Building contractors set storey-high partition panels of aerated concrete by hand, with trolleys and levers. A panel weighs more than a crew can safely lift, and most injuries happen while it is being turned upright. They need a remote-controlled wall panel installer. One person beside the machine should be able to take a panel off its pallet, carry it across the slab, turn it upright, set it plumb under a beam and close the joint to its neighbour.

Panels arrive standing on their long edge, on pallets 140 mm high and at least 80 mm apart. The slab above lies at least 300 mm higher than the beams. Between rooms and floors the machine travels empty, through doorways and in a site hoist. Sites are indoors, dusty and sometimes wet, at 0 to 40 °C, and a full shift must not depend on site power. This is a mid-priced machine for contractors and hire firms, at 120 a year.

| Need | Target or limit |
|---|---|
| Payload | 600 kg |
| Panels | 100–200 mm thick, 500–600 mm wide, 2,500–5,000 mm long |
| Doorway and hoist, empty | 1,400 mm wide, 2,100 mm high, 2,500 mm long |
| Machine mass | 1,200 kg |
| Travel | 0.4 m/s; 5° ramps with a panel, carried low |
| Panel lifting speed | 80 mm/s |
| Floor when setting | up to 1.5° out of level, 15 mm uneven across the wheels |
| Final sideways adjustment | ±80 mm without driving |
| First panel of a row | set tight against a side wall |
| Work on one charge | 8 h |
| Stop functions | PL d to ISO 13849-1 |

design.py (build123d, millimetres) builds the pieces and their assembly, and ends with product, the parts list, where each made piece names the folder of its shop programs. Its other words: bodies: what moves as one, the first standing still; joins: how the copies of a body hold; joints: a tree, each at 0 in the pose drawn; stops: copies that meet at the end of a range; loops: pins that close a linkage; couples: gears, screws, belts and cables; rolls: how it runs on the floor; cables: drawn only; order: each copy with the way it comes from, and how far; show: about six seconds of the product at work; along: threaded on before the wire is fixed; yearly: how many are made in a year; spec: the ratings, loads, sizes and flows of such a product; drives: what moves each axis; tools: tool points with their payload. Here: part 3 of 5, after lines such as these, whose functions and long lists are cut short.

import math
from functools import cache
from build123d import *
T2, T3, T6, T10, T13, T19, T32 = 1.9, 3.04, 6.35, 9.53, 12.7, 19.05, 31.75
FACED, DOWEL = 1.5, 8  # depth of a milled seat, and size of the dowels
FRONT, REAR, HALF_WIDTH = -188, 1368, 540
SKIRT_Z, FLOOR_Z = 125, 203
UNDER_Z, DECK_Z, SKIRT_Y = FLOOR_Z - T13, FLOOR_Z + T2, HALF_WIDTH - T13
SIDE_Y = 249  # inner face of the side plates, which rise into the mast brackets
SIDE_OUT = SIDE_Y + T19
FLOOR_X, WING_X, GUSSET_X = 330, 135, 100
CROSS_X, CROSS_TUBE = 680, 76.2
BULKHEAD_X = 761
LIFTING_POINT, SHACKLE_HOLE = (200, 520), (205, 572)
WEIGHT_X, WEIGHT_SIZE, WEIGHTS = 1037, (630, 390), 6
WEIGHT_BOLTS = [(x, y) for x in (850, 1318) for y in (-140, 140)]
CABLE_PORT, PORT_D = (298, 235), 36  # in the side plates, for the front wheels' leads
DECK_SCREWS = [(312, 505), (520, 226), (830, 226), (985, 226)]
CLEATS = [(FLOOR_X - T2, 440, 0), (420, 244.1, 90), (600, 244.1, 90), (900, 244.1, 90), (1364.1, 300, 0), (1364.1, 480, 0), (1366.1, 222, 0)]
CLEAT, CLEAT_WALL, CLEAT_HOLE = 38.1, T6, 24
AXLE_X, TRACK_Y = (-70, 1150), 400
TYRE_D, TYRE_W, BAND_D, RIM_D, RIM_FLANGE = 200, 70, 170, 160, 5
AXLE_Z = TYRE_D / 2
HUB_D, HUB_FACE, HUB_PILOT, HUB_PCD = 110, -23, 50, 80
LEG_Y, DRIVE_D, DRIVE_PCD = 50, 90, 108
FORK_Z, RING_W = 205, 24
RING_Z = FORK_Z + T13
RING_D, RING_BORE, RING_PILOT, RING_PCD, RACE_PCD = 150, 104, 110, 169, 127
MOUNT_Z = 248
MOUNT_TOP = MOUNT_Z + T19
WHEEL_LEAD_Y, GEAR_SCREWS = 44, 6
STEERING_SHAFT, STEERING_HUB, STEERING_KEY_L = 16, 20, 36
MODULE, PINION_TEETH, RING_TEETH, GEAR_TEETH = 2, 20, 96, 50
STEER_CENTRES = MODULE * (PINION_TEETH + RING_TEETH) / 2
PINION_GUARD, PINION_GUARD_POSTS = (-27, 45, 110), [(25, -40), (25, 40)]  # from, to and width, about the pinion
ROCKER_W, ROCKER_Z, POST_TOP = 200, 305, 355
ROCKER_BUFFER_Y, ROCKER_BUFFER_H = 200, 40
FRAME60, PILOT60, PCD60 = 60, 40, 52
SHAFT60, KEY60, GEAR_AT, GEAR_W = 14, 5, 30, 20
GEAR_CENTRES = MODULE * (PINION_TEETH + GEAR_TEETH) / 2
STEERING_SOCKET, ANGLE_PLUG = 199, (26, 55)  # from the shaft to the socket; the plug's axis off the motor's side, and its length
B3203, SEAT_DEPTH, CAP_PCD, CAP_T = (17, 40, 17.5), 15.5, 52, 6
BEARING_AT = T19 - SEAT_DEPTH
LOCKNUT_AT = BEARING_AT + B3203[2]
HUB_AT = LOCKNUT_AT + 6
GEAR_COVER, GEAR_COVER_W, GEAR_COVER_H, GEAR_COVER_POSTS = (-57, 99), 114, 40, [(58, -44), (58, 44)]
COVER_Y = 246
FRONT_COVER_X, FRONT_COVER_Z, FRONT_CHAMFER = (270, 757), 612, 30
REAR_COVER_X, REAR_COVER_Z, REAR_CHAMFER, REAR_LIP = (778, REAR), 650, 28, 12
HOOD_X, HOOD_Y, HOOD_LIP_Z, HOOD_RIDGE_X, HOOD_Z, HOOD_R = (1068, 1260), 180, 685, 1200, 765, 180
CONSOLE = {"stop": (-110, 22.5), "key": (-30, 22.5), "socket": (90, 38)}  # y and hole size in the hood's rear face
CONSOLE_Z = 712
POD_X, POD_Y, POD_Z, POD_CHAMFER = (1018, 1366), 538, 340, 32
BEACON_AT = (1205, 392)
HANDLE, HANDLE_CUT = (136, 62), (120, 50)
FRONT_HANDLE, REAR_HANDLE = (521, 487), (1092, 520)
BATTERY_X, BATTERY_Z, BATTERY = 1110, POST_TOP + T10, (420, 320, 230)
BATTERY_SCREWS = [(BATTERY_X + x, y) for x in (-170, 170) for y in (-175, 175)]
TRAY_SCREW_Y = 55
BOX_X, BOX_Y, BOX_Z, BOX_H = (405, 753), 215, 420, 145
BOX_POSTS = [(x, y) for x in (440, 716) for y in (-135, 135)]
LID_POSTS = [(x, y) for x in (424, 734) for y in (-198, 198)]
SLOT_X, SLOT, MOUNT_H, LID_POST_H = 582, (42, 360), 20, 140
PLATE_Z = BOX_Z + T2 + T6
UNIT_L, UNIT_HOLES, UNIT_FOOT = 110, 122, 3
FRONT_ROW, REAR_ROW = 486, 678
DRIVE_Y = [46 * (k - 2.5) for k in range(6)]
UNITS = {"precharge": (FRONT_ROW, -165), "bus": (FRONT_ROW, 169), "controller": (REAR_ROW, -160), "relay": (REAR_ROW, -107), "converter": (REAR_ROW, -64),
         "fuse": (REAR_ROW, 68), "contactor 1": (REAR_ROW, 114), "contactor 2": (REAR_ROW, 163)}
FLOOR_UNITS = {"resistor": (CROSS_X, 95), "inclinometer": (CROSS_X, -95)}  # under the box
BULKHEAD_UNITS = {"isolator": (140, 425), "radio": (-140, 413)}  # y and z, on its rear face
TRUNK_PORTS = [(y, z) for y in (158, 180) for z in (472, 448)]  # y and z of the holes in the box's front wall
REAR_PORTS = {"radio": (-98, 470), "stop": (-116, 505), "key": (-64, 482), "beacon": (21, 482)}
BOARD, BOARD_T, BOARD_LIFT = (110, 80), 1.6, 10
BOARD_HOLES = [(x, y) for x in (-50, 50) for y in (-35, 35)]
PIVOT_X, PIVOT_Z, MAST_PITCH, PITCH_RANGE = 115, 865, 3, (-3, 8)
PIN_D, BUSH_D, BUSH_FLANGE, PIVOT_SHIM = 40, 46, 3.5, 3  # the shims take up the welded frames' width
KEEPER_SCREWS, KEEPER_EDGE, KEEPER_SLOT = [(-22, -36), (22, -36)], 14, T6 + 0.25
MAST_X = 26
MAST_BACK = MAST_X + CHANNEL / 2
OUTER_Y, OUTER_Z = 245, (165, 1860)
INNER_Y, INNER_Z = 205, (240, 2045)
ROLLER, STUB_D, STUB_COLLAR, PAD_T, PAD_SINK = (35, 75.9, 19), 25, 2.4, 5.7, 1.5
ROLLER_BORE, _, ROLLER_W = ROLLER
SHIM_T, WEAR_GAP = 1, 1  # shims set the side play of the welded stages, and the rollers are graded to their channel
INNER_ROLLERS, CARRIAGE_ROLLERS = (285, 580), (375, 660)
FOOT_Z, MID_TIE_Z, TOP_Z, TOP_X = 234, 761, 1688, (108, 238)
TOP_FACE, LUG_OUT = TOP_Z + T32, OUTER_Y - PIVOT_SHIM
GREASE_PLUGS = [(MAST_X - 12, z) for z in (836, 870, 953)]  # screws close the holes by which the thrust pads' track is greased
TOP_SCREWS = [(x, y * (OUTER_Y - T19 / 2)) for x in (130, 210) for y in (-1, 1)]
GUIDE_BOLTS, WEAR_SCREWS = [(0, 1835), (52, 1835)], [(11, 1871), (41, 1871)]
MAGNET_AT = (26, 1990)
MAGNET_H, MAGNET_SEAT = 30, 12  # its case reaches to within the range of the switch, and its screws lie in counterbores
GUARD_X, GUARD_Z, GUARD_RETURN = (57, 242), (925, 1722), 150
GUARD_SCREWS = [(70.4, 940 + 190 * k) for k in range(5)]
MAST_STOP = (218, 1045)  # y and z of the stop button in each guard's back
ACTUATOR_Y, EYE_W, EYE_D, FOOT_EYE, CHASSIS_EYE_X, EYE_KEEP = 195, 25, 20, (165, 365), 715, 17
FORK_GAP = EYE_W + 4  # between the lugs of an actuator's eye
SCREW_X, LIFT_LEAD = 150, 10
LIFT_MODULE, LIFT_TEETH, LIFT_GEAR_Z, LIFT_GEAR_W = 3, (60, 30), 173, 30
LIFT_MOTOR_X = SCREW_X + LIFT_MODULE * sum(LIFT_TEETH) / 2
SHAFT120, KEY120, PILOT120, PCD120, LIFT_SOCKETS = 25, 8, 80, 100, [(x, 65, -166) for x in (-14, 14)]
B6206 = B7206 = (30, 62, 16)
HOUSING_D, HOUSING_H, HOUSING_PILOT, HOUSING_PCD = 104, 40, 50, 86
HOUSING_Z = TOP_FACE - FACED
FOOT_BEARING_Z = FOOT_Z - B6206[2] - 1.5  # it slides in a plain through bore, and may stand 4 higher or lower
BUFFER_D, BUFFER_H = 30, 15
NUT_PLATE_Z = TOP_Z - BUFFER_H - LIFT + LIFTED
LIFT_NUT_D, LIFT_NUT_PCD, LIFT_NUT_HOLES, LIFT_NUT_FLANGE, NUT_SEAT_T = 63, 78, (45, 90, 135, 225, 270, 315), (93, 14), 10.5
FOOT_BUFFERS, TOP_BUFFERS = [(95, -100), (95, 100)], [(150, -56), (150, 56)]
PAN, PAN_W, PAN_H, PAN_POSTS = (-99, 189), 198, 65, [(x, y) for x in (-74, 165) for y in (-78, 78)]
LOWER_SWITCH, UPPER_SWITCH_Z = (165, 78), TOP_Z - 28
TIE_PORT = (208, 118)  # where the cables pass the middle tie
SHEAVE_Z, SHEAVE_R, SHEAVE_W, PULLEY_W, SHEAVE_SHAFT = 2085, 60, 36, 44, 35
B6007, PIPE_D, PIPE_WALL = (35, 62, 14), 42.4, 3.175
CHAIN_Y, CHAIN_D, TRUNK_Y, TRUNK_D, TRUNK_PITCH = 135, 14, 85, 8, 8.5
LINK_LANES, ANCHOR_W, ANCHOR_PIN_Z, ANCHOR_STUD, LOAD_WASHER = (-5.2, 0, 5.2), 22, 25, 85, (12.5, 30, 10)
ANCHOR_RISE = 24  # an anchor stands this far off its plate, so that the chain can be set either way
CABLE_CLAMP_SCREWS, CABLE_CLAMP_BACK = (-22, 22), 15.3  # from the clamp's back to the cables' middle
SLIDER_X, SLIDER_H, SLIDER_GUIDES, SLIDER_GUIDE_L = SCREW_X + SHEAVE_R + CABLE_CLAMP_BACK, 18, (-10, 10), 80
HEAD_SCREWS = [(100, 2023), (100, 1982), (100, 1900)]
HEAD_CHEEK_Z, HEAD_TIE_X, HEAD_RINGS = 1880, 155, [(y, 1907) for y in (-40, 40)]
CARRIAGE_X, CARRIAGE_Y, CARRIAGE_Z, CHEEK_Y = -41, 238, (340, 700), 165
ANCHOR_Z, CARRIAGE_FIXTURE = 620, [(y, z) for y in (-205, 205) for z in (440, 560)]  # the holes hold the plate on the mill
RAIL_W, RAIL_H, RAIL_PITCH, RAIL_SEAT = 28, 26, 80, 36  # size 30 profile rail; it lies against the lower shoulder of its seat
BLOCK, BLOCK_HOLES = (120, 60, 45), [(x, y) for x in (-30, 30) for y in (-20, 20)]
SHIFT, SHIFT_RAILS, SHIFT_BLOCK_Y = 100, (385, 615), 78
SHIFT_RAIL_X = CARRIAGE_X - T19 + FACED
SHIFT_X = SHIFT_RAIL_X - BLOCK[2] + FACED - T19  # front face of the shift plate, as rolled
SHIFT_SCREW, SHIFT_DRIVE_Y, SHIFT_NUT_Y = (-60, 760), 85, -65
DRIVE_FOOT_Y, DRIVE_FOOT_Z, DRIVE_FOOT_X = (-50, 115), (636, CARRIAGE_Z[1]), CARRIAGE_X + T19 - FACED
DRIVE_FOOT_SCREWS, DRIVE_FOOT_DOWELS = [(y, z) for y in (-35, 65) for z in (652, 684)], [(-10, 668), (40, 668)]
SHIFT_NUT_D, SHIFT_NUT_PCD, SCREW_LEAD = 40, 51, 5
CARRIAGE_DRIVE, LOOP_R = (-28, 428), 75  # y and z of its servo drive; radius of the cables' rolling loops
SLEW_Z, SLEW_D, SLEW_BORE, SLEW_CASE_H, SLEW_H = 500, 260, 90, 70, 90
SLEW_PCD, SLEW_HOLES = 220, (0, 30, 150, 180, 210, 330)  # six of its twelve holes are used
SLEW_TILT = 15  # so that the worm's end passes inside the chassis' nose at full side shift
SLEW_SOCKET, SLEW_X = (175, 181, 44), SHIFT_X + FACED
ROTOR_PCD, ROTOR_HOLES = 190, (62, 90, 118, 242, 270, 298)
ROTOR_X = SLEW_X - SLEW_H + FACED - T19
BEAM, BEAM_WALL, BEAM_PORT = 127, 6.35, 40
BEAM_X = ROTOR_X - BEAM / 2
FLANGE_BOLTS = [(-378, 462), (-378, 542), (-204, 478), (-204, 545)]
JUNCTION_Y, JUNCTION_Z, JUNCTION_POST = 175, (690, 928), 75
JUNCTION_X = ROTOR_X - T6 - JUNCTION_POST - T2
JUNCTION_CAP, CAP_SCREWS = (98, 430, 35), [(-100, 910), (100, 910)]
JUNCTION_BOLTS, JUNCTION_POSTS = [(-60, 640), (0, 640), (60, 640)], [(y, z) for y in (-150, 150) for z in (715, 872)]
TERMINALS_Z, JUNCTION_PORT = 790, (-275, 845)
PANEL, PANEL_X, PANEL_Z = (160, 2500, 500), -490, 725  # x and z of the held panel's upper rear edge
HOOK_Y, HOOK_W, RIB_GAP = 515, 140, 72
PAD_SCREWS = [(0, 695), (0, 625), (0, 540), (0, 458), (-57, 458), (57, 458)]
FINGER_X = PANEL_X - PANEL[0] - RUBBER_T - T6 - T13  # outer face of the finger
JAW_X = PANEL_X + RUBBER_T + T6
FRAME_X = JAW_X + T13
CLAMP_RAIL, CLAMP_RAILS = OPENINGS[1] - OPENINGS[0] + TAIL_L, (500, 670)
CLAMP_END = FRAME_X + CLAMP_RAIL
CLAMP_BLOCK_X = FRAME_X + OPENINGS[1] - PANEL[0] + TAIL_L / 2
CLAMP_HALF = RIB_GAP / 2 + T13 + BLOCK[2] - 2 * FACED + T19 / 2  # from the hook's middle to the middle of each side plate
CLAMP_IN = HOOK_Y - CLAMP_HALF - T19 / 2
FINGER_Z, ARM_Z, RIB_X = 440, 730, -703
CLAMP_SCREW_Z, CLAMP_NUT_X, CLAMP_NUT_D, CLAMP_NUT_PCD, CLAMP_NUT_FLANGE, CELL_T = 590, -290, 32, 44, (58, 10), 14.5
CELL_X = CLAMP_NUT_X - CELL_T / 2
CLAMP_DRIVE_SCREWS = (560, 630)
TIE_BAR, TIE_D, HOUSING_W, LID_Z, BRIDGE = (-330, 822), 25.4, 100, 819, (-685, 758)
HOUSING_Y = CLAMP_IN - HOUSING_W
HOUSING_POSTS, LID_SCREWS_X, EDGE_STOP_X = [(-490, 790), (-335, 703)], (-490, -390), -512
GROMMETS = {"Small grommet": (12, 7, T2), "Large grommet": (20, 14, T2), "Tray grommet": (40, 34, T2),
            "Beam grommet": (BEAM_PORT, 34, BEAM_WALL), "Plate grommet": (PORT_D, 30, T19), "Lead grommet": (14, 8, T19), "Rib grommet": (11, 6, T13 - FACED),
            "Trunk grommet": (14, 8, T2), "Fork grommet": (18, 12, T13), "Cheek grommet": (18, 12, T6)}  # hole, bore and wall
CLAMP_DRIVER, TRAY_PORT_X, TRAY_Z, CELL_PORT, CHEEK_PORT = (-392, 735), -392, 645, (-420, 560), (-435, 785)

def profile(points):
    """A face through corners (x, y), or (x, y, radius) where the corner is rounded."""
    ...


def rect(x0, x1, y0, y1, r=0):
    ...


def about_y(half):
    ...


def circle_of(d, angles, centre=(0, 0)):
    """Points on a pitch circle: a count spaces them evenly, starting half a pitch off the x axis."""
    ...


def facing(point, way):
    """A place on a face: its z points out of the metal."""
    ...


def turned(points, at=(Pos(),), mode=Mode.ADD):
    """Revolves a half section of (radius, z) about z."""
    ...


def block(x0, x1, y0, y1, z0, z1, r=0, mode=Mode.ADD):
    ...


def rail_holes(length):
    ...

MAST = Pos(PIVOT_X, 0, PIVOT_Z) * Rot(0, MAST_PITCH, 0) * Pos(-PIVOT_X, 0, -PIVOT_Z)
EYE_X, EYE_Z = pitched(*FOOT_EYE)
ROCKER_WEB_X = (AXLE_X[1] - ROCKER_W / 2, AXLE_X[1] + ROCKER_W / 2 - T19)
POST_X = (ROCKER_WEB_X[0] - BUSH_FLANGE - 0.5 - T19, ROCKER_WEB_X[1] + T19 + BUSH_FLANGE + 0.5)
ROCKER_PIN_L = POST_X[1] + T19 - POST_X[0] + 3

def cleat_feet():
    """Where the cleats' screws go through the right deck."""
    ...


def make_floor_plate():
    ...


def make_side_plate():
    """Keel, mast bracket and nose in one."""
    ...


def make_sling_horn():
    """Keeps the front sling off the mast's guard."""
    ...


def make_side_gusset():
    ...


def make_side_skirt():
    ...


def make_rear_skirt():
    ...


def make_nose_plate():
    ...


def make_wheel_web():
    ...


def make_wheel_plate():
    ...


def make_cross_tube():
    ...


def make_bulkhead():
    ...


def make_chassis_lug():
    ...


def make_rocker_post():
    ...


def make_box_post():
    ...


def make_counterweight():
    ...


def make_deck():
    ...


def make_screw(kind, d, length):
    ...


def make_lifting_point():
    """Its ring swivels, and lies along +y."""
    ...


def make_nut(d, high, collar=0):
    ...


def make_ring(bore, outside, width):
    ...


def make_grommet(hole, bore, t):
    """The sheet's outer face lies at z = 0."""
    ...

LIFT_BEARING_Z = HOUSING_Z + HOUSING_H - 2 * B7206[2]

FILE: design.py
@cache
def make_handle():
    """A flush pull that snaps into the sheet; z = 0 is the sheet's outer face."""
    with BuildPart() as p:
        a, b = HANDLE_CUT[0] / 2 - 0.1, HANDLE_CUT[1] / 2 - 0.1
        block(-HANDLE[0] / 2, HANDLE[0] / 2, -HANDLE[1] / 2, HANDLE[1] / 2, 0, 4, 6)
        block(-a, a, -b, b, -20, 0, 4)
        extrude(Plane.YZ * profile(about_y([(b + 0.6, -T2 - 0.05), (b, -7)])), 20, both=True)
        block(2 - a, a - 2, 2 - b, b - 2, -18, 4, 3, Mode.SUBTRACT)
    return p.part


@cache
def make_handle_bar():
    with BuildPart() as p:
        a = HANDLE_CUT[0] / 2 - 2.1
        extrude(Plane.YZ * rect(-10, 8, -4, 2, 2), a, both=True)
    return p.part


@cache
def make_beacon_base():
    with BuildPart() as p:
        turned([(6, -16), (10, -16), (10, 0), (37, 0), (37, 4), (36, 4), (36, 38), (6, 38)])
    return p.part


@cache
def make_beacon_lens():
    with BuildPart() as p:
        turned([(33, 38), (36, 38), (34, 128, 10), (0, 130), (0, 127), (31, 125, 8)])
    return p.part


@cache
def make_antenna():
    with BuildPart() as p:
        turned([(0, -16), (10, -16), (10, 0), (26, 0), (22, 55, 12), (0, 55)])
    return p.part


@cache
def make_panel_device(thread, head, high):
    """A stop button, key switch or socket that a nut holds in the sheet."""
    with BuildPart() as p:
        turned([(0, -40), (thread / 2, -40), (thread / 2, 0), (thread / 2 + 4, 0), (thread / 2 + 4, high / 2), (head / 2, high / 2 + 1), (head / 2, high, 3), (0, high)])
    return p.part


@cache
def make_wall_panel():
    with BuildPart() as p:
        t, length, high = PANEL
        block(-t, 0, -length / 2, length / 2, -high, 0)
        chamfer(p.edges().filter_by(Axis.X), 30)
    return p.part


# ======== Where each copy stands, on which body, and in which order it goes in

AT, BODIES, JOINS, ROLLERS = {}, {"chassis": []}, [], {}
UP, DOWN, FORE, AFT = (0, 0, 1), (0, 0, -1), (-1, 0, 0), (1, 0, 0)
SIDES = {-1: "left", 1: "right"}


def out(s):
    return (0, s, 0)


def frame(origin, x, z):
    return Location(Plane(origin, x_dir=x, z_dir=z))


def wall(s, y, t):
    """For a plate drawn in side view, from y to y + t out from the middle on side s."""
    return frame((0, y + t if s > 0 else -y, 0), AFT, out(-1))


def across(x, t=0, s=1):
    """For a plate drawn in end view, from x to x + t; s = -1 turns it over to the left side."""
    return frame((x if s > 0 else x + t, 0, 0), out(s), (s, 0, 0))


def level(z, t=0, s=1):
    """For a plate drawn in plan, from z to z + t; s = -1 turns it over to the left side."""
    return Pos(0, 0, z) if s > 0 else Pos(0, 0, z + t) * Rot(180, 0, 0)


def point(place, p):
    return [round(v, 4) for v in (place * Pos(*p)).position]


def heading(place, way):
    return [round(v, 6) + 0 for v in (place * Pos(*way)).position - place.position]


class Bench:
    """A list of assembly steps, for the whole robot or for a group that is built aside."""

    def __init__(self, name, body, place=Pos()):
        self.name, self.body, self.place, self.steps = name, body, place, []

    def copies(self, piece, spots, body=None):
        names = []
        for spot in spots if isinstance(spots, list) else [spots]:
            AT.setdefault(piece, []).append(self.place * spot)
            names.append(f"{piece}-{len(AT[piece])}")
        BODIES.setdefault(body or self.body, []).extend(names)
        return names

    def step(self, names, way, travel):
        """way: the direction that it comes from, or the moves that lead from its place outward."""
        how = {"path": [heading(self.place, move) for move in way]} if isinstance(way, list) else {"from": heading(self.place, way), "travel": travel}
        self.steps.append({"put": names, **how})

    def put(self, piece, spots, way=UP, travel=100, body=None, **joined):
        names = self.copies(piece, spots, body)
        self.step(names, way, travel)
        JOINS.extend([name, other, kind] for kind, others in joined.items() for name in names for other in others)
        return names

    def unit(self, parts, way, travel):
        """The parts (piece, place, body) of a bought unit, which go in together."""
        names = [self.copies(*part)[0] for part in parts]
        self.step(names, way, travel)
        return names

    def bearing(self, name, spot, inner, outer, way, travel=60):
        return self.unit([(f"{name} inner ring", spot, inner), (f"{name} outer ring", spot, outer)], way, travel)

    def screw(self, piece, face, points, travel=None, body=None):
        """Screws or studs at points of a face, whose z they come from."""
        way = heading(face, UP)
        return self.put(piece, [face * Pos(*p) for p in points], tuple(way), travel or int(piece.split(",")[0].rpartition("x")[2]) + 5, body)

    def take(self, group, way, travel=0):
        self.steps.append({"group": group.name, "steps": group.steps})
        self.step(["@" + group.name], way, travel)


def on_side(s, y):
    """The face at y out from the middle on side s, with points (x, z)."""
    return lambda points: (frame((0, s * y, 0), AFT, out(s)), [(x, -s * z) for x, z in points])


def on_end(x, way):
    """The face at x that looks fore or aft, with points (y, z)."""
    return lambda points: (frame((x, 0, 0), out(way[0]), way), [(way[0] * y, z) for y, z in points])


def under(z):
    """The underside at z, with points (x, y)."""
    return lambda points: (Pos(0, 0, z) * Rot(180, 0, 0), [(x, -y) for x, y in points])


def keyed_wheel(bench, piece, shaft, start, body):
    """A gear on a 14 or 16 mm shaft, with its end washer and screw."""
    way = tuple(heading(shaft, UP))
    bench.put(piece, shaft * Pos(0, 0, start), way, 120, body)
    bench.put("Shaft washer", shaft * Pos(0, 0, GEAR_AT + GEAR_W), way, 120, body)
    bench.screw("Button screw M6x16, thread lock", shaft * Pos(0, 0, GEAR_AT + GEAR_W + T3), [(0, 0)], 120, body)


def mast_rollers(bench, faces):
    for k, face in enumerate(faces, 1):
        way, spot, name = tuple(heading(face, UP)), face * Pos(0, 0, STUB_COLLAR), f"{bench.body} roller {k}"
        ROLLERS[name] = bench.body, bench.place * spot
        bench.put("Roller shim", face * Pos(0, 0, STUB_COLLAR - SHIM_T), way, 40)
        bench.unit([("Mast roller inner ring", spot, None), ("Mast roller", spot, name)], way, 40)
        bench.put("Thrust pad", face * Pos(0, 0, STUB_COLLAR + ROLLER_W), way, 20)
        bench.screw("Countersunk screw M5x16, thread lock", face * Pos(0, 0, STUB_COLLAR + ROLLER_W + PAD_T - PAD_SINK), [(0, 0)])


def electric_unit(bench, piece, spot):
    name = bench.put(piece, spot, tuple(heading(spot, UP)), 160)
    bench.screw("Cap screw M4x8, thread lock", spot * Pos(0, 0, UNIT_FOOT), [(s * UNIT_HOLES / 2, 0) for s in (-1, 1)])
    return name


def screw_drive(name, body, place, plate, motor, turn=0, foot=()):
    """The drive plate of a screw, with its bearing and gearmotor."""
    bench = Bench(f"{name} drive", body, place)
    upright = bench.put(plate, Pos())
    if foot:
        bench.put(*foot, FORE, weld=upright)
    bench.bearing("Screw bearing", Pos(0, 0, BEARING_AT), f"{name} screw", body, UP)
    bench.put("Bearing cap", Pos(0, 0, T19))
    bench.screw("Countersunk screw M4x16, thread lock", Pos(0, 0, T19 + CAP_T), circle_of(CAP_PCD, 4))
    bench.unit([(motor, Pos(GEAR_CENTRES, 0) * Rot(0, 0, turn), body), (f"{motor} shaft", PINION_SHAFT, f"{name} pinion")], DOWN, 80)
    bench.screw("Cap screw M5x30, thread lock", Pos(0, 0, T19), circle_of(PCD60, 4, (GEAR_CENTRES, 0)))
    return bench


def gear_guard(bench, piece, spacer, face, span, depth, posts):
    bench.screw(spacer, face, posts, 30)
    bench.put(piece, face * Pos(sum(span) / 2, 0, depth + T2), tuple(heading(face, UP)), depth + 30)
    bench.screw("Button screw M6x12", face * Pos(0, 0, depth + T2), posts)


def grommet(bench, piece, spot, way, sheet, body=None):
    bench.put(piece, facing(spot, way), way, round(GROMMETS[piece][2]) + 13, body, snap=sheet)


def cable_clamp(bench, spot, way):
    face = frame(spot, out(1), way)
    bench.put("Cable clamp", face, way, 30)
    bench.screw("Cap screw M5x25, thread lock", face * Pos(0, 0, 18), [(x, 0) for x in CABLE_CLAMP_SCREWS])


def screw_gears(bench, name, place):
    bench.put("Screw locknut", place * Pos(0, 0, LOCKNUT_AT), tuple(heading(place, UP)), 60, f"{name} screw")
    bench.put("Screw key", place, [tuple(heading(place, (8, 0, 0))), tuple(heading(place, (0, 0, 100)))], body=f"{name} screw")
    keyed_wheel(bench, "Screw gear", place, HUB_AT, f"{name} screw")
    keyed_wheel(bench, "Pinion", place * PINION_SHAFT, GEAR_AT, f"{name} pinion")
    gear_guard(bench, "Gear cover", "Cover spacer", place * Pos(0, 0, T19), GEAR_COVER, GEAR_COVER_H, GEAR_COVER_POSTS)


PINION_SHAFT = Pos(GEAR_CENTRES, 0) * Rot(0, 0, 180 / PINION_TEETH)
CORNERS = {f"{end} {SIDES[s]}": (x, s) for end, x in zip(("front", "rear"), AXLE_X) for s in SIDES}


def pinion_at(corner):
    """A steering gearmotor's face: behind a front wheel, inboard of a rear one."""
    x, s = CORNERS[corner]
    return Pos(x, s * TRACK_Y, MOUNT_TOP) * Rot(0, 0, 0 if x < 0 else -90 * s) * Pos(STEER_CENTRES, 0) * Rot(180, 0, 0)


def plug_at(corner):
    """A steering motor's plug points down toward the side plate's port in front, and outward along the rocker at the rear."""
    x, s = CORNERS[corner]
    side, along, z = FRAME60 / 2 - 1, STEER_CENTRES + STEERING_SOCKET, MOUNT_TOP + FRAME60 / 2 + 1
    return frame((x + along, s * (TRACK_Y - side), z), (1, 0, -1), out(-s)) if x < 0 else frame((x - side, s * (TRACK_Y - along), z), out(s), FORE)


def steering_motor(bench, corner):
    face = pinion_at(corner)
    bench.unit([("Steering gearmotor", face, None), ("Steering gearmotor shaft", face * Rot(0, 0, 180 / PINION_TEETH), f"{corner} pinion"), ("Steering motor plug", plug_at(corner), None)], UP, 80)
    bench.screw("Cap screw M5x30, thread lock", face * Pos(0, 0, T19), circle_of(PCD60, 4))
    keyed_wheel(bench, "Steering pinion", face * Rot(0, 0, 180 / PINION_TEETH), GEAR_AT - STEERING_HUB, f"{corner} pinion")
    bench.screw("Cover spacer", face * Pos(0, 0, T19), PINION_GUARD_POSTS, 30)
    bench.put("Pinion guard", face * Pos(PINION_GUARD[0], 0, T19 + GEAR_COVER_H + T2), DOWN, 90)
    bench.screw("Button screw M6x12", face * Pos(0, 0, T19 + GEAR_COVER_H + T2), PINION_GUARD_POSTS)


def wheel_unit(robot, corner):
    x, s = CORNERS[corner]
    place, carrier, axle = Pos(x, s * TRACK_Y) * Rot(0, 0, 90 + 90 * s), "chassis" if x < 0 else "rocker", frame((0, 0, AXLE_Z), AFT, out(1))
    fork = Bench(f"{corner} wheel unit", f"{corner} fork", place)
    plate = fork.put("Fork plate", Pos(0, 0, FORK_Z))
    fork.put("Fork leg", Pos(0, 0, AXLE_Z) * wall(1, LEG_Y, T19), DOWN, weld=plate)
    grommet(fork, "Fork grommet", (0, WHEEL_LEAD_Y, RING_Z), UP, plate)
    fork.unit([("Steering ring gear", Pos(0, 0, RING_Z), None), ("Steering ring race", Pos(0, 0, MOUNT_Z), carrier)], UP, 60)
    fork.screw("Cap screw M8x25, thread lock", *under(FORK_Z)(circle_of(RING_PCD, GEAR_SCREWS)))
    fork.unit([("Wheel drive", axle, None), ("Wheel drive hub", axle, f"{corner} wheel")], out(-1), 300)
    fork.screw("Cap screw M10x30, thread lock", axle * Pos(0, 0, LEG_Y + T19), circle_of(DRIVE_PCD, 4))
    wheel = Bench(f"{corner} wheel", f"{corner} wheel", place)
    JOINS.append([wheel.put("Rim", axle)[0], wheel.unit([("Tyre band", axle, None), ("Tyre", axle, None)], out(1), 100)[0], "press"])
    fork.take(wheel, out(-1), 200)
    fork.screw("Cap screw M8x30, thread lock", axle * Pos(0, 0, -TYRE_W / 2 - RIM_FLANGE) * Rot(180, 0, 0), circle_of(HUB_PCD, 6), body=f"{corner} wheel")
    robot.take(fork, DOWN, 260)
    robot.screw("Cap screw M8x35, thread lock", place * Pos(0, 0, MOUNT_TOP), circle_of(RACE_PCD, 6), body=carrier)


def kept_pin(bench, piece, face):
    """A 40 mm pin and its keeper; the face's y points up."""
    way = heading(face, UP)
    bench.put(piece, face, tuple(way), 300)
    bench.put("Keeper", face, [(0, 0, -15), tuple(60 * v for v in way)])
    bench.screw("Hexagon bolt M8x20, thread lock", face * Pos(0, 0, T6), KEEPER_SCREWS)
    bench.screw("Grease nipple", face * Pos(0, 0, 20), [(0, 0)], 20)


def eye_pin(bench, s, place, body):
    face = place * frame((0, s * (LUG_Y[1] + T19), 0), (-s, 0, 0), out(s))
    bench.put("Eye pin", face, out(s), 120, body)
    bench.screw("Cap screw M6x20, thread lock", face * Pos(0, 0, 5), [(0, EYE_KEEP)], body=body)


LUG_Y = (ACTUATOR_Y - FORK_GAP / 2 - T19, ACTUATOR_Y + FORK_GAP / 2)

def chassis(robot):
    sides = {s: robot.put("Side plate", wall(s, SIDE_Y, T19), out(s)) for s in SIDES}
    robot.put("Cross tube", frame((CROSS_X, 0, UNDER_Z - CROSS_TUBE / 2), AFT, out(-1)), UP, weld=sides[-1] + sides[1])
    floor = robot.put("Floor plate", level(UNDER_Z), UP, 800, weld=sides[-1] + sides[1] + ["Cross tube-1"])
    rear = robot.put("Rear skirt", across(REAR - T13), AFT, weld=floor)
    bulkhead = robot.put("Bulkhead", across(BULKHEAD_X), weld=floor)
    for s in SIDES:
        skirt = robot.put("Side skirt", wall(s, SKIRT_Y, T13), out(s), weld=floor + rear)
        web = robot.put("Wheel web", across(WING_X, T13, s), weld=floor + sides[s])
        plate = robot.put("Wheel plate", Pos(AXLE_X[0], s * TRACK_Y) * level(MOUNT_Z, T19, s), weld=web + sides[s])
        robot.put("Nose plate", across(FRONT, T13, s), FORE, weld=plate + sides[s] + skirt)
        robot.put("Side gusset", Pos(0, s * SIDE_OUT, MOUNT_TOP) * across(GUSSET_X, T13, s), out(s), weld=plate + sides[s])
        robot.put("Sling horn", wall(s, SIDE_OUT, T19), out(s), weld=sides[s])
        robot.put("Chassis lug", [wall(s, y, T19) for y in LUG_Y], weld=floor + bulkhead)
    robot.put("Rocker post", [across(x) for x in POST_X], weld=floor)
    robot.put("Box post", [Pos(x, y, FLOOR_Z) for x, y in BOX_POSTS], weld=floor)
    for k in range(WEIGHTS):
        robot.put("Counterweight", Pos(WEIGHT_X, 0, UNDER_Z - (k + 1) * T19), DOWN, 120)
    robot.screw("Washer M16", *under(UNDER_Z - WEIGHTS * T19)(WEIGHT_BOLTS), 20)
    robot.screw("Hexagon bolt M16x160", *under(UNDER_Z - WEIGHTS * T19 - 3)(WEIGHT_BOLTS))
    robot.screw("Washer M16", level(FLOOR_Z), WEIGHT_BOLTS, 50)
    robot.screw("Lock nut M16", level(FLOOR_Z + 3), WEIGHT_BOLTS, 50)
    for s in SIDES:
        grommet(robot, "Plate grommet", (CABLE_PORT[0], s * SIDE_OUT, CABLE_PORT[1]), out(s), sides[s])
        robot.screw("Lifting point", frame((LIFTING_POINT[0], s * SIDE_OUT, LIFTING_POINT[1]), (-s, 0, 0), out(s)), [(0, 0)], 30)
        robot.put("Deck", level(FLOOR_Z, T2, s), [(0, 0, 3), (0, 400 * s, 0)])
        robot.screw("Button screw M6x12", level(DECK_Z), [(x, s * y) for x, y in DECK_SCREWS])
        robot.put("Cleat", [Pos(x, s * y, DECK_Z) * Rot(0, 0, s * a) for x, y, a in CLEATS])
        robot.screw("Cap screw M6x20, thread lock", level(DECK_Z + CLEAT_WALL), [(x, s * y) for x, y in cleat_feet()])
    robot.screw("Rocker buffer", level(FLOOR_Z), [(AXLE_X[1], s * ROCKER_BUFFER_Y) for s in SIDES], 30)

    rocker = Bench("rocker", "rocker")
    plate = rocker.put("Rocker plate", Pos(AXLE_X[1], 0, MOUNT_Z))
    webs = [rocker.put("Rocker web", across(x, T19, s), weld=plate) for x, s in zip(ROCKER_WEB_X, SIDES)]
    for x, way, web in zip((ROCKER_WEB_X[0], ROCKER_WEB_X[1] + T19), (FORE, AFT), webs):
        rocker.put("Bush", facing((x, 0, ROCKER_Z), way), way, 40, press=web)
    for corner in CORNERS:
        steering_motor(robot if "front" in corner else rocker, corner)
    robot.take(rocker, UP, 400)
    kept_pin(robot, "Rocker pin", frame((POST_X[1] + T19, 0, ROCKER_Z), out(1), AFT))
    robot.screw("Grease nipple", *on_end(POST_X[1] + T19 - ROCKER_PIN_L, FORE)([(0, ROCKER_Z)]), 20)
    for corner in CORNERS:
        wheel_unit(robot, corner)
    for s, name in SIDES.items():
        robot.unit([("Pitch actuator", Pos(CHASSIS_EYE_X, s * ACTUATOR_Y, EYE_Z), f"{name} actuator"), ("Pitch actuator rod", Pos(EYE_X, s * ACTUATOR_Y, EYE_Z), f"{name} rod")], UP, 700)
        eye_pin(robot, s, Pos(CHASSIS_EYE_X, 0, EYE_Z), "chassis")


def roller_faces(y, heights, s):
    return [facing((MAST_X, s * y, z), out(s)) for z in heights]


def inner_mast():
    inner = Bench("inner mast", "inner mast", MAST)
    rails = {s: inner.put("Inner mast channel", Pos(MAST_X, s * INNER_Y) * Rot(0, 0, 90 - 90 * s)) for s in SIDES}
    tie = inner.put("Inner mast tie", across(MAST_BACK), AFT, weld=rails[-1] + rails[1])
    plate = inner.put("Nut plate", level(NUT_PLATE_Z - T19), AFT, 200, weld=rails[-1] + rails[1] + tie)
    cheeks = []
    for s in SIDES:
        inner.put("Nut gusset", Pos(MAST_BACK + T19, 0, NUT_PLATE_Z - T19) * wall(s, 55, T13), AFT, 150, weld=tie + plate)
        cheeks += inner.put("Head cheek", wall(s, INNER_Y - T19, T19), AFT, weld=rails[s])
        inner.put("Roller stub", roller_faces(INNER_Y, INNER_ROLLERS, s), out(s), 30, weld=rails[s])
    inner.put("Head tie", across(HEAD_TIE_X), AFT, weld=cheeks)
    mast_rollers(inner, [face for s in SIDES for face in roller_faces(INNER_Y, INNER_ROLLERS, s)])
    for y, z in HEAD_RINGS:
        inner.screw("Lifting point", frame((HEAD_TIE_X, y, z), out(-1), FORE), [(0, 0)], 30)
    nut = Pos(SCREW_X, 0, NUT_PLATE_Z - T19) * Rot(180, 0, 0)
    inner.unit([("Lift ball nut", nut * Pos(0, 0, NUT_SEAT_T), None), ("Lift nut seat", nut, None), ("Lift ball screw", Pos(SCREW_X, 0, FOOT_Z) * Rot(180, 0, 0), "lift screw")], DOWN, 1600)
    inner.screw("Nut screw", nut, circle_of(LIFT_NUT_PCD, LIFT_NUT_HOLES), 45)
    inner.bearing("Foot bearing", Pos(SCREW_X, 0, FOOT_BEARING_Z), "lift screw", "outer mast", DOWN, 80)
    magnet = frame((MAGNET_AT[0], -INNER_Y, MAGNET_AT[1]), UP, out(-1))
    inner.put("Magnet", magnet, out(-1))
    inner.screw("Cap screw M4x20, thread lock", magnet * Pos(0, 0, MAGNET_SEAT), [(-28, 0), (28, 0)])
    return inner


def rail_on(bench, piece, face, length):
    bench.put(piece, face, tuple(heading(face, UP)), 40)
    bench.screw("Cap screw M8x25, thread lock", face * Pos(0, 0, RAIL_H - 12), [(a, 0) for a in rail_holes(length)], 45)


SHIFT_DRIVE = frame((SHIFT_SCREW[0], SHIFT_DRIVE_Y, SHIFT_SCREW[1]), AFT, out(1))
SLEW = frame((SLEW_X, 0, SLEW_Z), out(-1), FORE)
CARRIAGE_SERVO = frame((CARRIAGE_X, *CARRIAGE_DRIVE), out(-1), AFT)


def carriage():
    car = Bench("carriage", "carriage", MAST)
    plate = car.put("Carriage plate", across(CARRIAGE_X - T19))
    for s in SIDES:
        cheek = car.put("Carriage cheek", wall(s, CHEEK_Y - T19, T19), AFT, weld=plate)
        car.put("Anchor lug", level(ANCHOR_Z - T19, T19, s), AFT, 150, weld=cheek)
        car.put("Roller stub", roller_faces(CHEEK_Y, CARRIAGE_ROLLERS, s), out(s), 30, weld=cheek)
    mast_rollers(car, [face for s in SIDES for face in roller_faces(CHEEK_Y, CARRIAGE_ROLLERS, s)])
    rails = [frame((SHIFT_RAIL_X, 0, z), out(1), FORE) for z in SHIFT_RAILS]
    for face in rails:
        rail_on(car, "Shift rail", face, 2 * CARRIAGE_Y)
    foot = "Shift drive foot", SHIFT_DRIVE.inverse() * across(CARRIAGE_X - FACED)
    car.take(screw_drive("shift", "carriage", MAST * SHIFT_DRIVE, "Shift drive plate", "Shift gearmotor", 90, foot), UP, 200)
    car.screw("Cap screw M10x35, thread lock", *on_end(DRIVE_FOOT_X, AFT)(DRIVE_FOOT_SCREWS))
    car.put("Dowel", [facing((DRIVE_FOOT_X - 32, y, z), AFT) for y, z in DRIVE_FOOT_DOWELS], AFT, 40, press=plate + ["Shift drive foot-1"])

    slide = Bench("shift slide", "shift slide", MAST)
    plate = slide.put("Shift plate", across(SHIFT_X, T19, -1))
    slide.put("Shift nut bracket", frame((SHIFT_SCREW[0], SHIFT_NUT_Y, SHIFT_SCREW[1]), AFT, out(1)), AFT, weld=plate)
    slide.put("Rail block", [face * Pos(s * SHIFT_BLOCK_Y, 0) for face in rails for s in SIDES], AFT)
    slide.screw("Countersunk screw M8x25, thread lock", *on_end(SLEW_X, FORE)([(s * SHIFT_BLOCK_Y + a, z + b) for s in SIDES for z in SHIFT_RAILS for a, b in BLOCK_HOLES]))
    slide.unit([("Slew drive", SLEW * Rot(0, 0, SLEW_TILT), None), ("Slew drive ring", SLEW, "gripper")], FORE, 100)
    slide.screw("Cap screw M12x35, thread lock", *on_end(SHIFT_X + T19, AFT)(circle_of(SLEW_PCD, SLEW_HOLES, (0, SLEW_Z))))
    ring = frame((SHIFT_X + T19, 0, SLEW_Z), out(1), AFT)
    slide.unit([("Slip ring", ring, None), ("Slip ring rotor", ring, "gripper")], AFT, 130)
    slide.screw("Cap screw M4x8, thread lock", ring * Pos(0, 0, UNIT_FOOT), [(s * UNIT_HOLES / 2, 0) for s in SIDES])
    car.take(slide, out(-1), 500)

    nut = frame((SHIFT_SCREW[0], SHIFT_NUT_Y, SHIFT_SCREW[1]), AFT, out(-1))
    car.unit([("Shift ball nut", nut, "shift slide"), ("Shift ball screw", SHIFT_DRIVE, "shift screw")], out(-1), 400)
    car.screw("Cap screw M6x25, thread lock", nut * Pos(0, 0, 10), circle_of(SHIFT_NUT_PCD, 4), body="shift slide")
    screw_gears(car, "shift", SHIFT_DRIVE)
    for s in SIDES:
        car.put("Shift stop", Pos(0, 0, SHIFT_RAILS[1]) * wall(s, CARRIAGE_Y, T13), out(s))
        car.screw("Button screw M8x25, thread lock", *on_side(s, CARRIAGE_Y + T13)([(CARRIAGE_X - T19 / 2, SHIFT_RAILS[1] + z) for z in (-20, 20)]))
    electric_unit(car, "Dual servo drive", CARRIAGE_SERVO)
    cable_clamp(car, (SCREW_X - SHEAVE_R - CABLE_CLAMP_BACK, TRUNK_Y, ANCHOR_Z - T19 / 2), AFT)
    chain_anchors(car, SCREW_X - SHEAVE_R, ANCHOR_Z, T19)
    return car


def chain_anchors(bench, x, z, t, weighed=False):
    """The lock nut carries the chain and sets its length; the thin nut is run down by hand, and only keeps the anchor from dropping."""
    spots = [(x, s * CHAIN_Y) for s in SIDES]
    for spot, name in zip(spots, SIDES.values()):
        anchor, pin = Bench(f"{name} anchor of the {bench.name}", bench.body, MAST * Pos(*spot, z)), Pos(0, 0, ANCHOR_RISE + ANCHOR_PIN_Z)
        anchor.unit([("Chain anchor", Pos(0, 0, ANCHOR_RISE), None), ("Chain end", pin, None), ("Anchor pin", pin, None)], UP, 100)
        anchor.put("Thin nut M12", Pos(), DOWN, 90)
        bench.take(anchor, UP, 80)
    if weighed:
        bench.screw("Load washer", *under(z - t)(spots), 45)
    bench.screw("Lock nut M12", *under(z - t - LOAD_WASHER[2] * weighed)(spots), 60)


def cable_tensioner(outer):
    slider, guides = Bench("cable tensioner", "outer mast", MAST), [(SLIDER_X + T13 / 2, TRUNK_Y + y) for y in SLIDER_GUIDES]
    slider.put("Cable slider", Pos(0, TRUNK_Y, TOP_FACE) * across(SLIDER_X))
    cable_clamp(slider, (SLIDER_X, TRUNK_Y, TOP_FACE + SLIDER_H / 2), FORE)
    outer.take(slider, UP, 100)
    outer.screw("Slider spring", level(TOP_FACE + SLIDER_H), guides, 80)
    outer.screw("Slider guide", level(TOP_FACE), guides, 100)


def mast():
    outer = Bench("mast", "outer mast", MAST)
    rails = {s: outer.put(f"Outer mast channel {name}", Pos(MAST_X, s * OUTER_Y)) for s, name in SIDES.items()}
    foot = outer.put("Foot plate", level(FOOT_Z - T19), AFT, 300, weld=rails[-1] + rails[1])
    tie = outer.put("Mid tie", level(MID_TIE_Z), AFT, 200, weld=rails[-1] + rails[1])
    cheeks, lugs = [], {}
    for s in SIDES:
        outer.put("Foot cheek", wall(s, LUG_Y[1], T19), AFT, 200, weld=foot + rails[s])
        outer.put("Foot lug", wall(s, LUG_Y[0], T19), weld=foot)
        lugs[s] = outer.put("Pivot lug", wall(s, LUG_OUT - T19, T19), AFT, 200, weld=tie + rails[s])
        cheeks += outer.put("Top cheek", wall(s, OUTER_Y - T19, T19), AFT, 200, weld=rails[s])
    outer.put("Top web", across(TOP_X[1] - T13), AFT, weld=cheeks)
    for s in SIDES:
        grommet(outer, "Plate grommet", (TIE_PORT[0], s * TIE_PORT[1], MID_TIE_Z + T19), UP, tie)
        outer.put("Bush", facing((PIVOT_X, s * LUG_OUT, PIVOT_Z), out(s)), out(s), 40, press=lugs[s])
        outer.screw("Button screw M6x10", *on_side(s, OUTER_Y)(GREASE_PLUGS))
    outer.screw("Buffer", level(FOOT_Z), FOOT_BUFFERS, 30)
    switch = frame((TOP_X[1] - T13, 0, UPPER_SWITCH_Z), out(1), FORE)
    outer.put("Upper limit switch", switch, FORE)
    outer.screw("Cap screw M4x25, thread lock", switch * Pos(0, 0, 18), [(-22, 0), (22, 0)])
    outer.take(inner_mast(), UP, 1800)

    aside = lambda rise: [(0, 0, rise), (300, 0, 0)]
    outer.put("Top plate", level(TOP_Z), aside(85))
    outer.screw("Cap screw M10x50, thread lock", level(TOP_FACE), TOP_SCREWS)
    outer.screw("Buffer", *under(TOP_Z)(TOP_BUFFERS), 30)
    outer.put("Bearing housing", Pos(SCREW_X, 0, HOUSING_Z), aside(65))
    for k in range(2):
        outer.bearing("Thrust bearing", Pos(SCREW_X, 0, LIFT_BEARING_Z + k * B7206[2]), "lift screw", None, aside(55))
    outer.put("Bearing locknut", Pos(SCREW_X, 0, HOUSING_Z + HOUSING_H), aside(20), body="lift screw")
    outer.put("Housing cap", Pos(SCREW_X, 0, HOUSING_Z + HOUSING_H), aside(20))
    outer.screw("Washer M8", level(HOUSING_Z + HOUSING_H + T6), circle_of(HOUSING_PCD, 4, (SCREW_X, 0)), 20)
    outer.screw("Cap screw M8x60, thread lock", level(HOUSING_Z + HOUSING_H + T6 + 1.6), circle_of(HOUSING_PCD, 4, (SCREW_X, 0)))
    outer.screw("Lower limit switch", level(TOP_FACE), [LOWER_SWITCH], 20)
    chain_anchors(outer, SCREW_X + SHEAVE_R, TOP_FACE, T32, weighed=True)
    cable_tensioner(outer)

    outer.put("Lift key", Pos(SCREW_X, 0, FOOT_Z) * Rot(180, 0, 0), [(10, 0, 0), (0, 0, -100)], body="lift screw")
    motor, turn = Pos(LIFT_MOTOR_X, 0, FOOT_Z), Rot(0, 0, 180 / LIFT_TEETH[1])
    outer.unit([("Lift gearmotor", motor * Rot(180, 0, 0), None), ("Lift gearmotor shaft", motor * turn * Rot(180, 0, 0), "lift pinion")], aside(70), 0)
    outer.screw("Cap screw M10x35, thread lock", *under(FOOT_Z - T19)(circle_of(PCD120, 4, (LIFT_MOTOR_X, 0))))
    for piece, x, phase, body in (("Lift gear", SCREW_X, Pos(), "lift screw"), ("Lift pinion", LIFT_MOTOR_X, turn, "lift pinion")):
        outer.put(piece, Pos(x, 0, LIFT_GEAR_Z) * phase, DOWN, 80, body)
        outer.put("End washer", Pos(x, 0, LIFT_GEAR_Z - T6), DOWN, 30, body)
        outer.screw("Cap screw M10x25, thread lock", *under(LIFT_GEAR_Z - T6)([(x, 0)]), body=body)
    gear_guard(outer, "Gear pan", "Pan spacer", Pos(SCREW_X, 0, FOOT_Z - T19) * Rot(180, 0, 0), PAN, PAN_H, PAN_POSTS)

    for s in SIDES:
        guide = Bench(f"{SIDES[s]} guide", "outer mast", MAST)
        guide.put("Guide block", wall(s, OUTER_Y, T13))
        guide.put("Wear pad", frame((MAST_X, s * (INNER_Y + WEAR_GAP), WEAR_SCREWS[0][1]), AFT, out(s)), out(-s))
        guide.screw("Cap screw M5x25, thread lock", *on_side(s, OUTER_Y + T13)(WEAR_SCREWS))
        outer.take(guide, out(s), 100)
        outer.screw("Washer M10", *on_side(s, OUTER_Y + T13)(GUIDE_BOLTS), 20)
        outer.screw("Hexagon bolt M10x25, thread lock", *on_side(s, OUTER_Y + T13 + 2.5)(GUIDE_BOLTS))
    outer.screw("Magnet switch", level(1882), [(MAST_X, -OUTER_Y - T13 / 2)], 30)
    outer.take(carriage(), UP, 1900)

    shaft = frame((SCREW_X, 0, SHEAVE_Z), AFT, out(1))
    for s, name in SIDES.items():
        sheave = Bench(f"{name} sheave", f"{name} sheave", MAST * shaft * Pos(0, 0, s * CHAIN_Y))
        wheel = sheave.put("Sheave", Pos())
        for z, way in ((SHEAVE_W / 2 - B6007[2], UP), (-SHEAVE_W / 2, DOWN)):
            JOINS.append([sheave.bearing("Sheave bearing", Pos(0, 0, z), "inner mast", None, way)[1], wheel[0], "press"])
        outer.take(sheave, UP, 150)
        outer.put("Short spacer", frame((SCREW_X, s * (CHAIN_Y + SHEAVE_W / 2), SHEAVE_Z), AFT, out(s)), UP, 150, "inner mast")
    outer.put("Cable pulley", shaft * Pos(0, 0, TRUNK_Y), UP, 150, "cable pulley")
    outer.put("Long spacer", shaft * Pos(0, 0, SHEAVE_W / 2 - CHAIN_Y), UP, 150, "inner mast")
    outer.put("Sheave shaft", shaft, out(-1), 450, "inner mast")
    head = Bench("head cover", "inner mast", MAST)
    cap = head.put("Head cap", Pos())
    for s in SIDES:
        head.put("Head guard", wall(s, INNER_Y, T2), out(s), weld=cap)
    outer.take(head, UP, 400)
    for s, name in SIDES.items():
        outer.screw("Button screw M6x12", *on_side(s, INNER_Y + T2)(HEAD_SCREWS), body="inner mast")
        outer.put("End washer", facing((SCREW_X, s * INNER_Y, SHEAVE_Z), out(s)), out(s), 30, "inner mast")
        outer.screw("Cap screw M10x25, thread lock", *on_side(s, INNER_Y + T6)([(SCREW_X, SHEAVE_Z)]), body="inner mast")
        guard, stop = Bench(f"{name} guard", "outer mast", MAST), (s * MAST_STOP[0], MAST_STOP[1])
        guard.put(f"Guard {name}", Pos(0, s * OUTER_Y))
        guard.screw("Emergency stop button", *on_end(GUARD_X[1] + T3, AFT)([stop]), 60)
        guard.put("Panel nut", facing((GUARD_X[1], *stop), FORE), FORE, 60)
        outer.take(guard, out(s), 150)
        outer.screw("Button screw M6x12", *on_side(s, OUTER_Y + T3)(GUARD_SCREWS))
    return outer


def grip_pad(bench, name, y, x, way):
    """A pad bonded to its back, screwed to a jaw whose gripping face lies at x and looks that way."""
    pad = Bench(name, bench.body, MAST)
    face = frame((x, y, 0), out(way[0]), way)
    pad.put("Grip pad", face * Pos(0, 0, T6), way, glue=pad.put("Pad back", face))
    bench.take(pad, way, 60)
    bench.screw("Cap screw M6x20, thread lock", *on_end(x - way[0] * T13, (-way[0], 0, 0))([(y + a, z) for a, z in PAD_SCREWS]))


def clamp_drive(s):
    return frame((CLAMP_END, s * HOOK_Y, CLAMP_SCREW_Z), DOWN, AFT)


def clamp(s):
    name, y, rail_y = SIDES[s], s * HOOK_Y, CLAMP_IN + T19 - FACED
    unit = Bench(f"{name} clamp", "gripper", MAST)
    jaw = unit.put("Jaw plate", Pos(0, y) * across(JAW_X))
    inner = unit.put(f"Clamp inner plate {name}", wall(s, CLAMP_IN, T19), out(-s), weld=jaw)
    unit.put("Clamp outer plate", wall(s, HOOK_Y + CLAMP_HALF - T13 / 2, T13), AFT, weld=jaw)
    tray = unit.put("Housing tray", Pos(0, s * (HOUSING_Y + HOUSING_W / 2)), out(-s), weld=inner)
    grommet(unit, "Tray grommet", (TRAY_PORT_X, s * (HOUSING_Y + HOUSING_W / 2), TRAY_Z), DOWN, tray)
    grommet(unit, "Lead grommet", (CELL_PORT[0], s * CLAMP_IN, CELL_PORT[1]), out(-s), inner)
    grip_pad(unit, f"{name} jaw pad", y, JAW_X, FORE)
    for z in CLAMP_RAILS:
        rail_on(unit, "Clamp rail", frame((FRAME_X + CLAMP_RAIL / 2, s * rail_y, z), AFT, out(s)), CLAMP_RAIL)
    unit.put("Rail block", [frame((CLAMP_BLOCK_X, s * rail_y, z), AFT, out(s)) for z in CLAMP_RAILS], AFT, 250, f"{name} hook")

    hook = Bench(f"{name} hook", f"{name} hook", MAST)
    finger = hook.put("Finger plate", Pos(0, y) * across(FINGER_X))
    arm = hook.put("Hook arm", Pos(0, y, ARM_Z), weld=finger)
    ribs = hook.put(f"Hook inner rib {name}", wall(s, HOOK_Y - RIB_GAP / 2 - T13, T13), out(-s), weld=finger + arm)
    nut_plate = hook.put("Hook nut plate", Pos(0, y, CLAMP_SCREW_Z) * across(CLAMP_NUT_X), out(s), weld=ribs)
    bridge = hook.put("Hook bridge", facing((BRIDGE[0], y, BRIDGE[1]), out(1)), out(s), weld=ribs)
    hook.put("Hook outer rib", wall(s, HOOK_Y + RIB_GAP / 2, T13), out(s), weld=finger + arm + nut_plate + bridge)
    cell = frame((CLAMP_NUT_X, y, CLAMP_SCREW_Z), DOWN, FORE)
    hook.put("Load cell", cell, [(-40, 0, 0), (0, 0, -250)])
    hook.unit([("Clamp nut", cell * Pos(0, 0, CELL_T), None), ("Clamp screw", clamp_drive(s), f"{name} clamp screw")], [(-228, 0, 0), (0, 0, -250)], 0)
    for a, b in circle_of(CLAMP_NUT_PCD, 4):
        hook.put("Nut screw", cell * Pos(a, b), [(-45, 0, 0), (0, 0, math.copysign(250, -a))])
    grip_pad(hook, f"{name} finger pad", y, FINGER_X + T13, AFT)
    unit.take(hook, UP, 450)
    unit.screw("Button screw M8x22, thread lock", *on_side(s, HOOK_Y - RIB_GAP / 2)([(CLAMP_BLOCK_X + a, z + b) for a, b in BLOCK_HOLES for z in CLAMP_RAILS]), body=f"{name} hook")
    grommet(unit, "Rib grommet", (CELL_X, s * (HOOK_Y - RIB_GAP / 2 - T13 + FACED), CLAMP_SCREW_Z), out(-s), ribs, f"{name} hook")
    unit.take(screw_drive(f"{name} clamp", "gripper", MAST * clamp_drive(s), "Clamp drive plate", "Clamp gearmotor"), AFT, 320)
    unit.screw("Cap screw M6x35, thread lock", *on_end(CLAMP_END + T19, AFT)([(y + a * CLAMP_HALF, z) for z in CLAMP_DRIVE_SCREWS for a in SIDES]))
    screw_gears(unit, f"{name} clamp", clamp_drive(s))

    electric_unit(unit, "Clamp servo drive", frame((CLAMP_DRIVER[0], s * CLAMP_IN, CLAMP_DRIVER[1]), AFT, out(-s)))
    unit.screw("Housing spacer", *on_side(-s, -CLAMP_IN)(HOUSING_POSTS), 120)
    unit.put("Tie bar", facing((TIE_BAR[0], s * HOUSING_Y, TIE_BAR[1]), out(s)), out(-s), 330)
    unit.screw("Button screw M8x25, thread lock", *on_side(s, HOOK_Y + CLAMP_HALF + T13 / 2)([TIE_BAR]))
    unit.put(f"Housing lid {name}", Pos(), [(-40, 0, 0), (0, 0, 80)])
    unit.screw("Button screw M6x12", level(LID_Z + T3), [(x, s * (HOOK_Y - CLAMP_HALF)) for x in LID_SCREWS_X])
    cheek = unit.put("Housing cheek", wall(s, HOUSING_Y - T6, T6), out(-s))
    grommet(unit, "Cheek grommet", (CHEEK_PORT[0], s * (HOUSING_Y - T6), CHEEK_PORT[1]), out(-s), cheek)
    unit.screw("Button screw M6x16, thread lock", *on_side(-s, T6 - HOUSING_Y)(HOUSING_POSTS))
    unit.screw("Button screw M8x22, thread lock", *on_side(-s, T6 - HOUSING_Y)([TIE_BAR]))
    unit.screw("Buffer", *under(PANEL_Z + BUFFER_H)([(EDGE_STOP_X, s * (HOOK_Y - CLAMP_HALF))]), 30)
    return unit


def gripper(robot):
    front = Bench("gripper", "gripper", MAST)
    front.steps = robot.steps
    beam = Bench("beam", "gripper", MAST)
    tube = beam.put("Beam", Pos(BEAM_X, 0, SLEW_Z), FORE, weld=beam.put("Rotor plate", across(ROTOR_X)))
    for s in SIDES:
        beam.put("Beam flange", wall(s, CLAMP_IN - T13, T13), out(s), weld=tube)
    grommet(beam, "Beam grommet", (BEAM_X, 0, SLEW_Z + BEAM / 2), UP, tube)
    grommet(beam, "Beam grommet", (BEAM_X + BEAM / 2, 0, SLEW_Z), AFT, tube)
    front.take(beam, FORE, 200)
    front.screw("Cap screw M12x35, thread lock", *on_end(ROTOR_X, FORE)(circle_of(ROTOR_PCD, ROTOR_HOLES, (0, SLEW_Z))))
    face = ROTOR_X - T6
    front.put("Junction plate", across(face), FORE, 200)
    front.screw("Cap screw M8x25, thread lock", *on_end(face, FORE)(JUNCTION_BOLTS))
    electric_unit(front, "Terminal block", frame((face, 0, TERMINALS_Z), out(1), FORE))
    front.screw("Junction spacer", *on_end(face, FORE)(JUNCTION_POSTS), 30)
    box = front.put("Junction box", frame((JUNCTION_X, 0, sum(JUNCTION_Z) / 2), out(-1), FORE), FORE, 150)
    grommet(front, "Large grommet", (JUNCTION_PORT[0], 0, JUNCTION_Z[0]), DOWN, box)
    for s in SIDES:
        grommet(front, "Large grommet", (JUNCTION_PORT[0], s * JUNCTION_Y, JUNCTION_PORT[1]), out(s), box)
    front.screw("Button screw M6x12", *on_end(JUNCTION_X, FORE)(JUNCTION_POSTS))
    front.put("Junction cap", Pos(ROTOR_X + T2 - JUNCTION_CAP[0] / 2, 0, JUNCTION_Z[1] + T2))
    front.screw("Button screw M6x10", *on_end(ROTOR_X + T2, AFT)(CAP_SCREWS))
    for s in SIDES:
        front.take(clamp(s), out(s), 300)
        front.screw("Cap screw M12x30, thread lock", *on_side(-s, T13 - CLAMP_IN)(FLANGE_BOLTS))
    return front


def electrics(robot):
    for piece, key in (("Braking resistor", "resistor"), ("Inclinometer", "inclinometer")):
        electric_unit(robot, piece, Pos(*FLOOR_UNITS[key], FLOOR_Z))
    for piece, key in (("Battery isolator", "isolator"), ("Safety radio", "radio")):
        electric_unit(robot, piece, frame((BULKHEAD_X + T13, *BULKHEAD_UNITS[key]), out(1), AFT))
    robot.put("Battery tray", level(POST_TOP))
    robot.screw("Countersunk screw M8x20, thread lock", level(BATTERY_Z), [(x + T19 / 2, s * TRAY_SCREW_Y) for x in POST_X for s in SIDES])
    robot.put("Battery", Pos(BATTERY_X, 0, BATTERY_Z), UP, 300)
    robot.screw("Cap screw M8x16, thread lock", level(BATTERY_Z + 5), BATTERY_SCREWS)
    robot.screw("Rubber mount", level(BOX_Z - MOUNT_H), BOX_POSTS, 30)
    box = robot.put("Control box", Pos(sum(BOX_X) / 2, 0, BOX_Z) * Rot(180, 0, 0), UP, 300)
    robot.put("Control plate", level(BOX_Z + T2), UP, 200)
    robot.put("Cable entry plate", Pos(SLOT_X, 0, PLATE_Z), UP, 25, snap=box)
    for piece, x, way, ports in (("Trunk grommet", BOX_X[0], FORE, TRUNK_PORTS), ("Small grommet", BOX_X[1], AFT, REAR_PORTS.values())):
        for y, z in ports:
            grommet(robot, piece, (x, y, z), way, box)
    robot.screw("Countersunk screw M6x16, thread lock", level(PLATE_Z), BOX_POSTS)
    for y in DRIVE_Y:
        electric_unit(robot, "Dual servo drive", Pos(FRONT_ROW, y, PLATE_Z))
    for piece, key in (("Precharge relay", "precharge"), ("Bus block", "bus"), ("Motion controller", "controller"), ("Safety relay", "relay"), ("Converter", "converter"),
                       ("Contactor", "contactor 1"), ("Contactor", "contactor 2"), ("Main fuse", "fuse")):
        electric_unit(robot, piece, Pos(*UNITS[key], PLATE_Z))
    robot.screw("Board spacer", Pos(REAR_ROW, 0, PLATE_Z), BOARD_HOLES, 20)
    robot.put("IO board", Pos(REAR_ROW, 0, PLATE_Z + BOARD_LIFT), UP, 160)
    robot.screw("Cap screw M3x8", Pos(REAR_ROW, 0, PLATE_Z + BOARD_LIFT + BOARD_T), BOARD_HOLES)
    robot.screw("Lid spacer", level(PLATE_Z), LID_POSTS, 20)
    robot.put("Lid seal", level(BOX_Z + BOX_H), UP, 20)
    robot.put("Control lid", Pos(sum(BOX_X) / 2, 0, PLATE_Z + LID_POST_H + T2))
    robot.screw("Button screw M6x12", level(PLATE_Z + LID_POST_H + T2), LID_POSTS)


def handles(bench, cover, at):
    for s in SIDES:
        face = frame((at[0], s * COVER_Y, at[1]), AFT, out(s))
        JOINS.append([bench.unit([("Flush handle", face, None), ("Flush handle bar", face, None)], out(s), 40)[0], cover[0], "snap"])


def covers(robot):
    hole = DECK_Z + CLEAT_HOLE
    front = Bench("front cover", "chassis")
    shell = front.put("Front cover", Pos())
    front.put("Front cover wall", across(FRONT_COVER_X[0]), FORE, weld=shell)
    handles(front, shell, FRONT_HANDLE)
    robot.take(front, [(0, 0, 385), (0, -900, 0)])

    rear = Bench("rear cover", "chassis")
    shell = rear.put("Rear cover", Pos(sum(REAR_COVER_X) / 2, 0, REAR_COVER_Z))
    rear.put("Rear cover wall", across(REAR - T2), AFT, weld=shell)
    hood = rear.put("Hood", Pos(), weld=shell)
    for s in SIDES:
        rear.put("Hood cheek", wall(s, HOOD_Y - T2, T2), out(s), weld=hood + shell)
    handles(rear, shell, REAR_HANDLE)
    for piece, nut, key in (("Emergency stop button", "Panel nut", "stop"), ("Key switch", "Panel nut", "key"), ("Charging socket", "Socket nut", "socket")):
        rear.screw(piece, *on_end(HOOD_X[1], AFT)([(CONSOLE[key][0], CONSOLE_Z)]), 60)
        rear.put(nut, facing((HOOD_X[1] - T2, CONSOLE[key][0], CONSOLE_Z), FORE), [(-42, 0, 0), (0, 0, -200)])
    robot.take(rear, UP, 450)
    robot.screw("Button screw M6x10", *on_end(REAR, AFT)([(s * CLEATS[-1][1], hole) for s in SIDES]))

    for s, name in SIDES.items():
        robot.screw("Button screw M6x10", *on_side(s, COVER_Y)([(x, hole) for x, _, a in CLEATS if a]))
        pod, top = Bench(f"{name} pod", "chassis"), Pos(BEACON_AT[0], s * BEACON_AT[1], POD_Z)
        pod.put(f"Pod {name}", Pos(sum(POD_X) / 2, s * (COVER_Y + 0.3), POD_Z))
        pod.unit([("Beacon base", top, None), ("Beacon lens", top, None)] if s < 0 else [("Antenna", top, None)], UP, 40)
        pod.put("Thin nut M20", top * Pos(0, 0, -T2) * Rot(180, 0, 0), DOWN, 40)
        robot.take(pod, [(0, 0, 135), (0, 400 * s, 0)])
        robot.screw("Button screw M6x10", *on_end(POD_X[1], AFT)([(s * y, hole) for _, y, _ in CLEATS[4:6]]))
        fender = Bench(f"{name} fender", "chassis")
        fender.put("Fender cheek", wall(s, POD_Y - T2, T2), out(s), weld=fender.put(f"Fender {name}", Pos()))
        robot.take(fender, out(s), 320)
        robot.screw("Button screw M6x12", *on_end(FRONT - T2, FORE)([(s * y, hole) for y in (SIDE_Y + 60, SKIRT_Y - 60)]))
        robot.screw("Button screw M6x10", *on_end(FLOOR_X, AFT)([(s * CLEATS[0][1], hole)]))


def build():
    robot = Bench("robot", "chassis")
    chassis(robot)
    robot.take(mast(), FORE, 700)
    for s in SIDES:
        robot.put("Pivot shim", facing((PIVOT_X, s * (LUG_OUT + BUSH_FLANGE), PIVOT_Z), out(s)), AFT, 120)
        kept_pin(robot, "Pivot pin", frame((PIVOT_X, s * SIDE_OUT, PIVOT_Z), (-s, 0, 0), out(s)))
        eye_pin(robot, s, MAST * Pos(FOOT_EYE[0], 0, FOOT_EYE[1]), "outer mast")
    electrics(robot)
    covers(robot)
    gripper(robot).put("Wall panel", Pos(PANEL_X, 0, PANEL_Z), out(-1), 2000, "panel")
    return robot.steps


ORDER = build()


if __name__ == "__main__":
    assembly = Compound(children=[
        *[at * make_side_plate() for at in AT["Side plate"]],  # Side plate
        *[at * make_cross_tube() for at in AT["Cross tube"]],  # Cross tube
        *[at * make_floor_plate() for at in AT["Floor plate"]],  # Floor plate
        *[at * make_rear_skirt() for at in AT["Rear skirt"]],  # Rear skirt
        *[at * make_bulkhead() for at in AT["Bulkhead"]],  # Bulkhead
        *[at * make_side_skirt() for at in AT["Side skirt"]],  # Side skirt
        *[at * make_wheel_web() for at in AT["Wheel web"]],  # Wheel web
        *[at * make_wheel_plate() for at in AT["Wheel plate"]],  # Wheel plate
        *[at * make_nose_plate() for at in AT["Nose plate"]],  # Nose plate
        *[at * make_side_gusset() for at in AT["Side gusset"]],  # Side gusset
        *[at * make_sling_horn() for at in AT["Sling horn"]],  # Sling horn
        *[at * make_chassis_lug() for at in AT["Chassis lug"]],  # Chassis lug
        *[at * make_rocker_post() for at in AT["Rocker post"]],  # Rocker post
        *[at * make_box_post() for at in AT["Box post"]],  # Box post

        *[at * make_counterweight() for at in AT["Counterweight"]],  # Counterweight
        *[at * make_ring(17, 30, 3) for at in AT["Washer M16"]],  # Washer M16
        *[at * make_screw("Hexagon bolt", 16, 160) for at in AT["Hexagon bolt M16x160"]],  # Hexagon bolt M16x160
        *[at * make_nut(16, 14.8, 4.8) for at in AT["Lock nut M16"]],  # Lock nut M16
        *[at * make_grommet(*GROMMETS["Plate grommet"]) for at in AT["Plate grommet"]],  # Plate grommet
        *[at * make_lifting_point() for at in AT["Lifting point"]],  # Lifting point
        *[at * make_deck() for at in AT["Deck"]],  # Deck
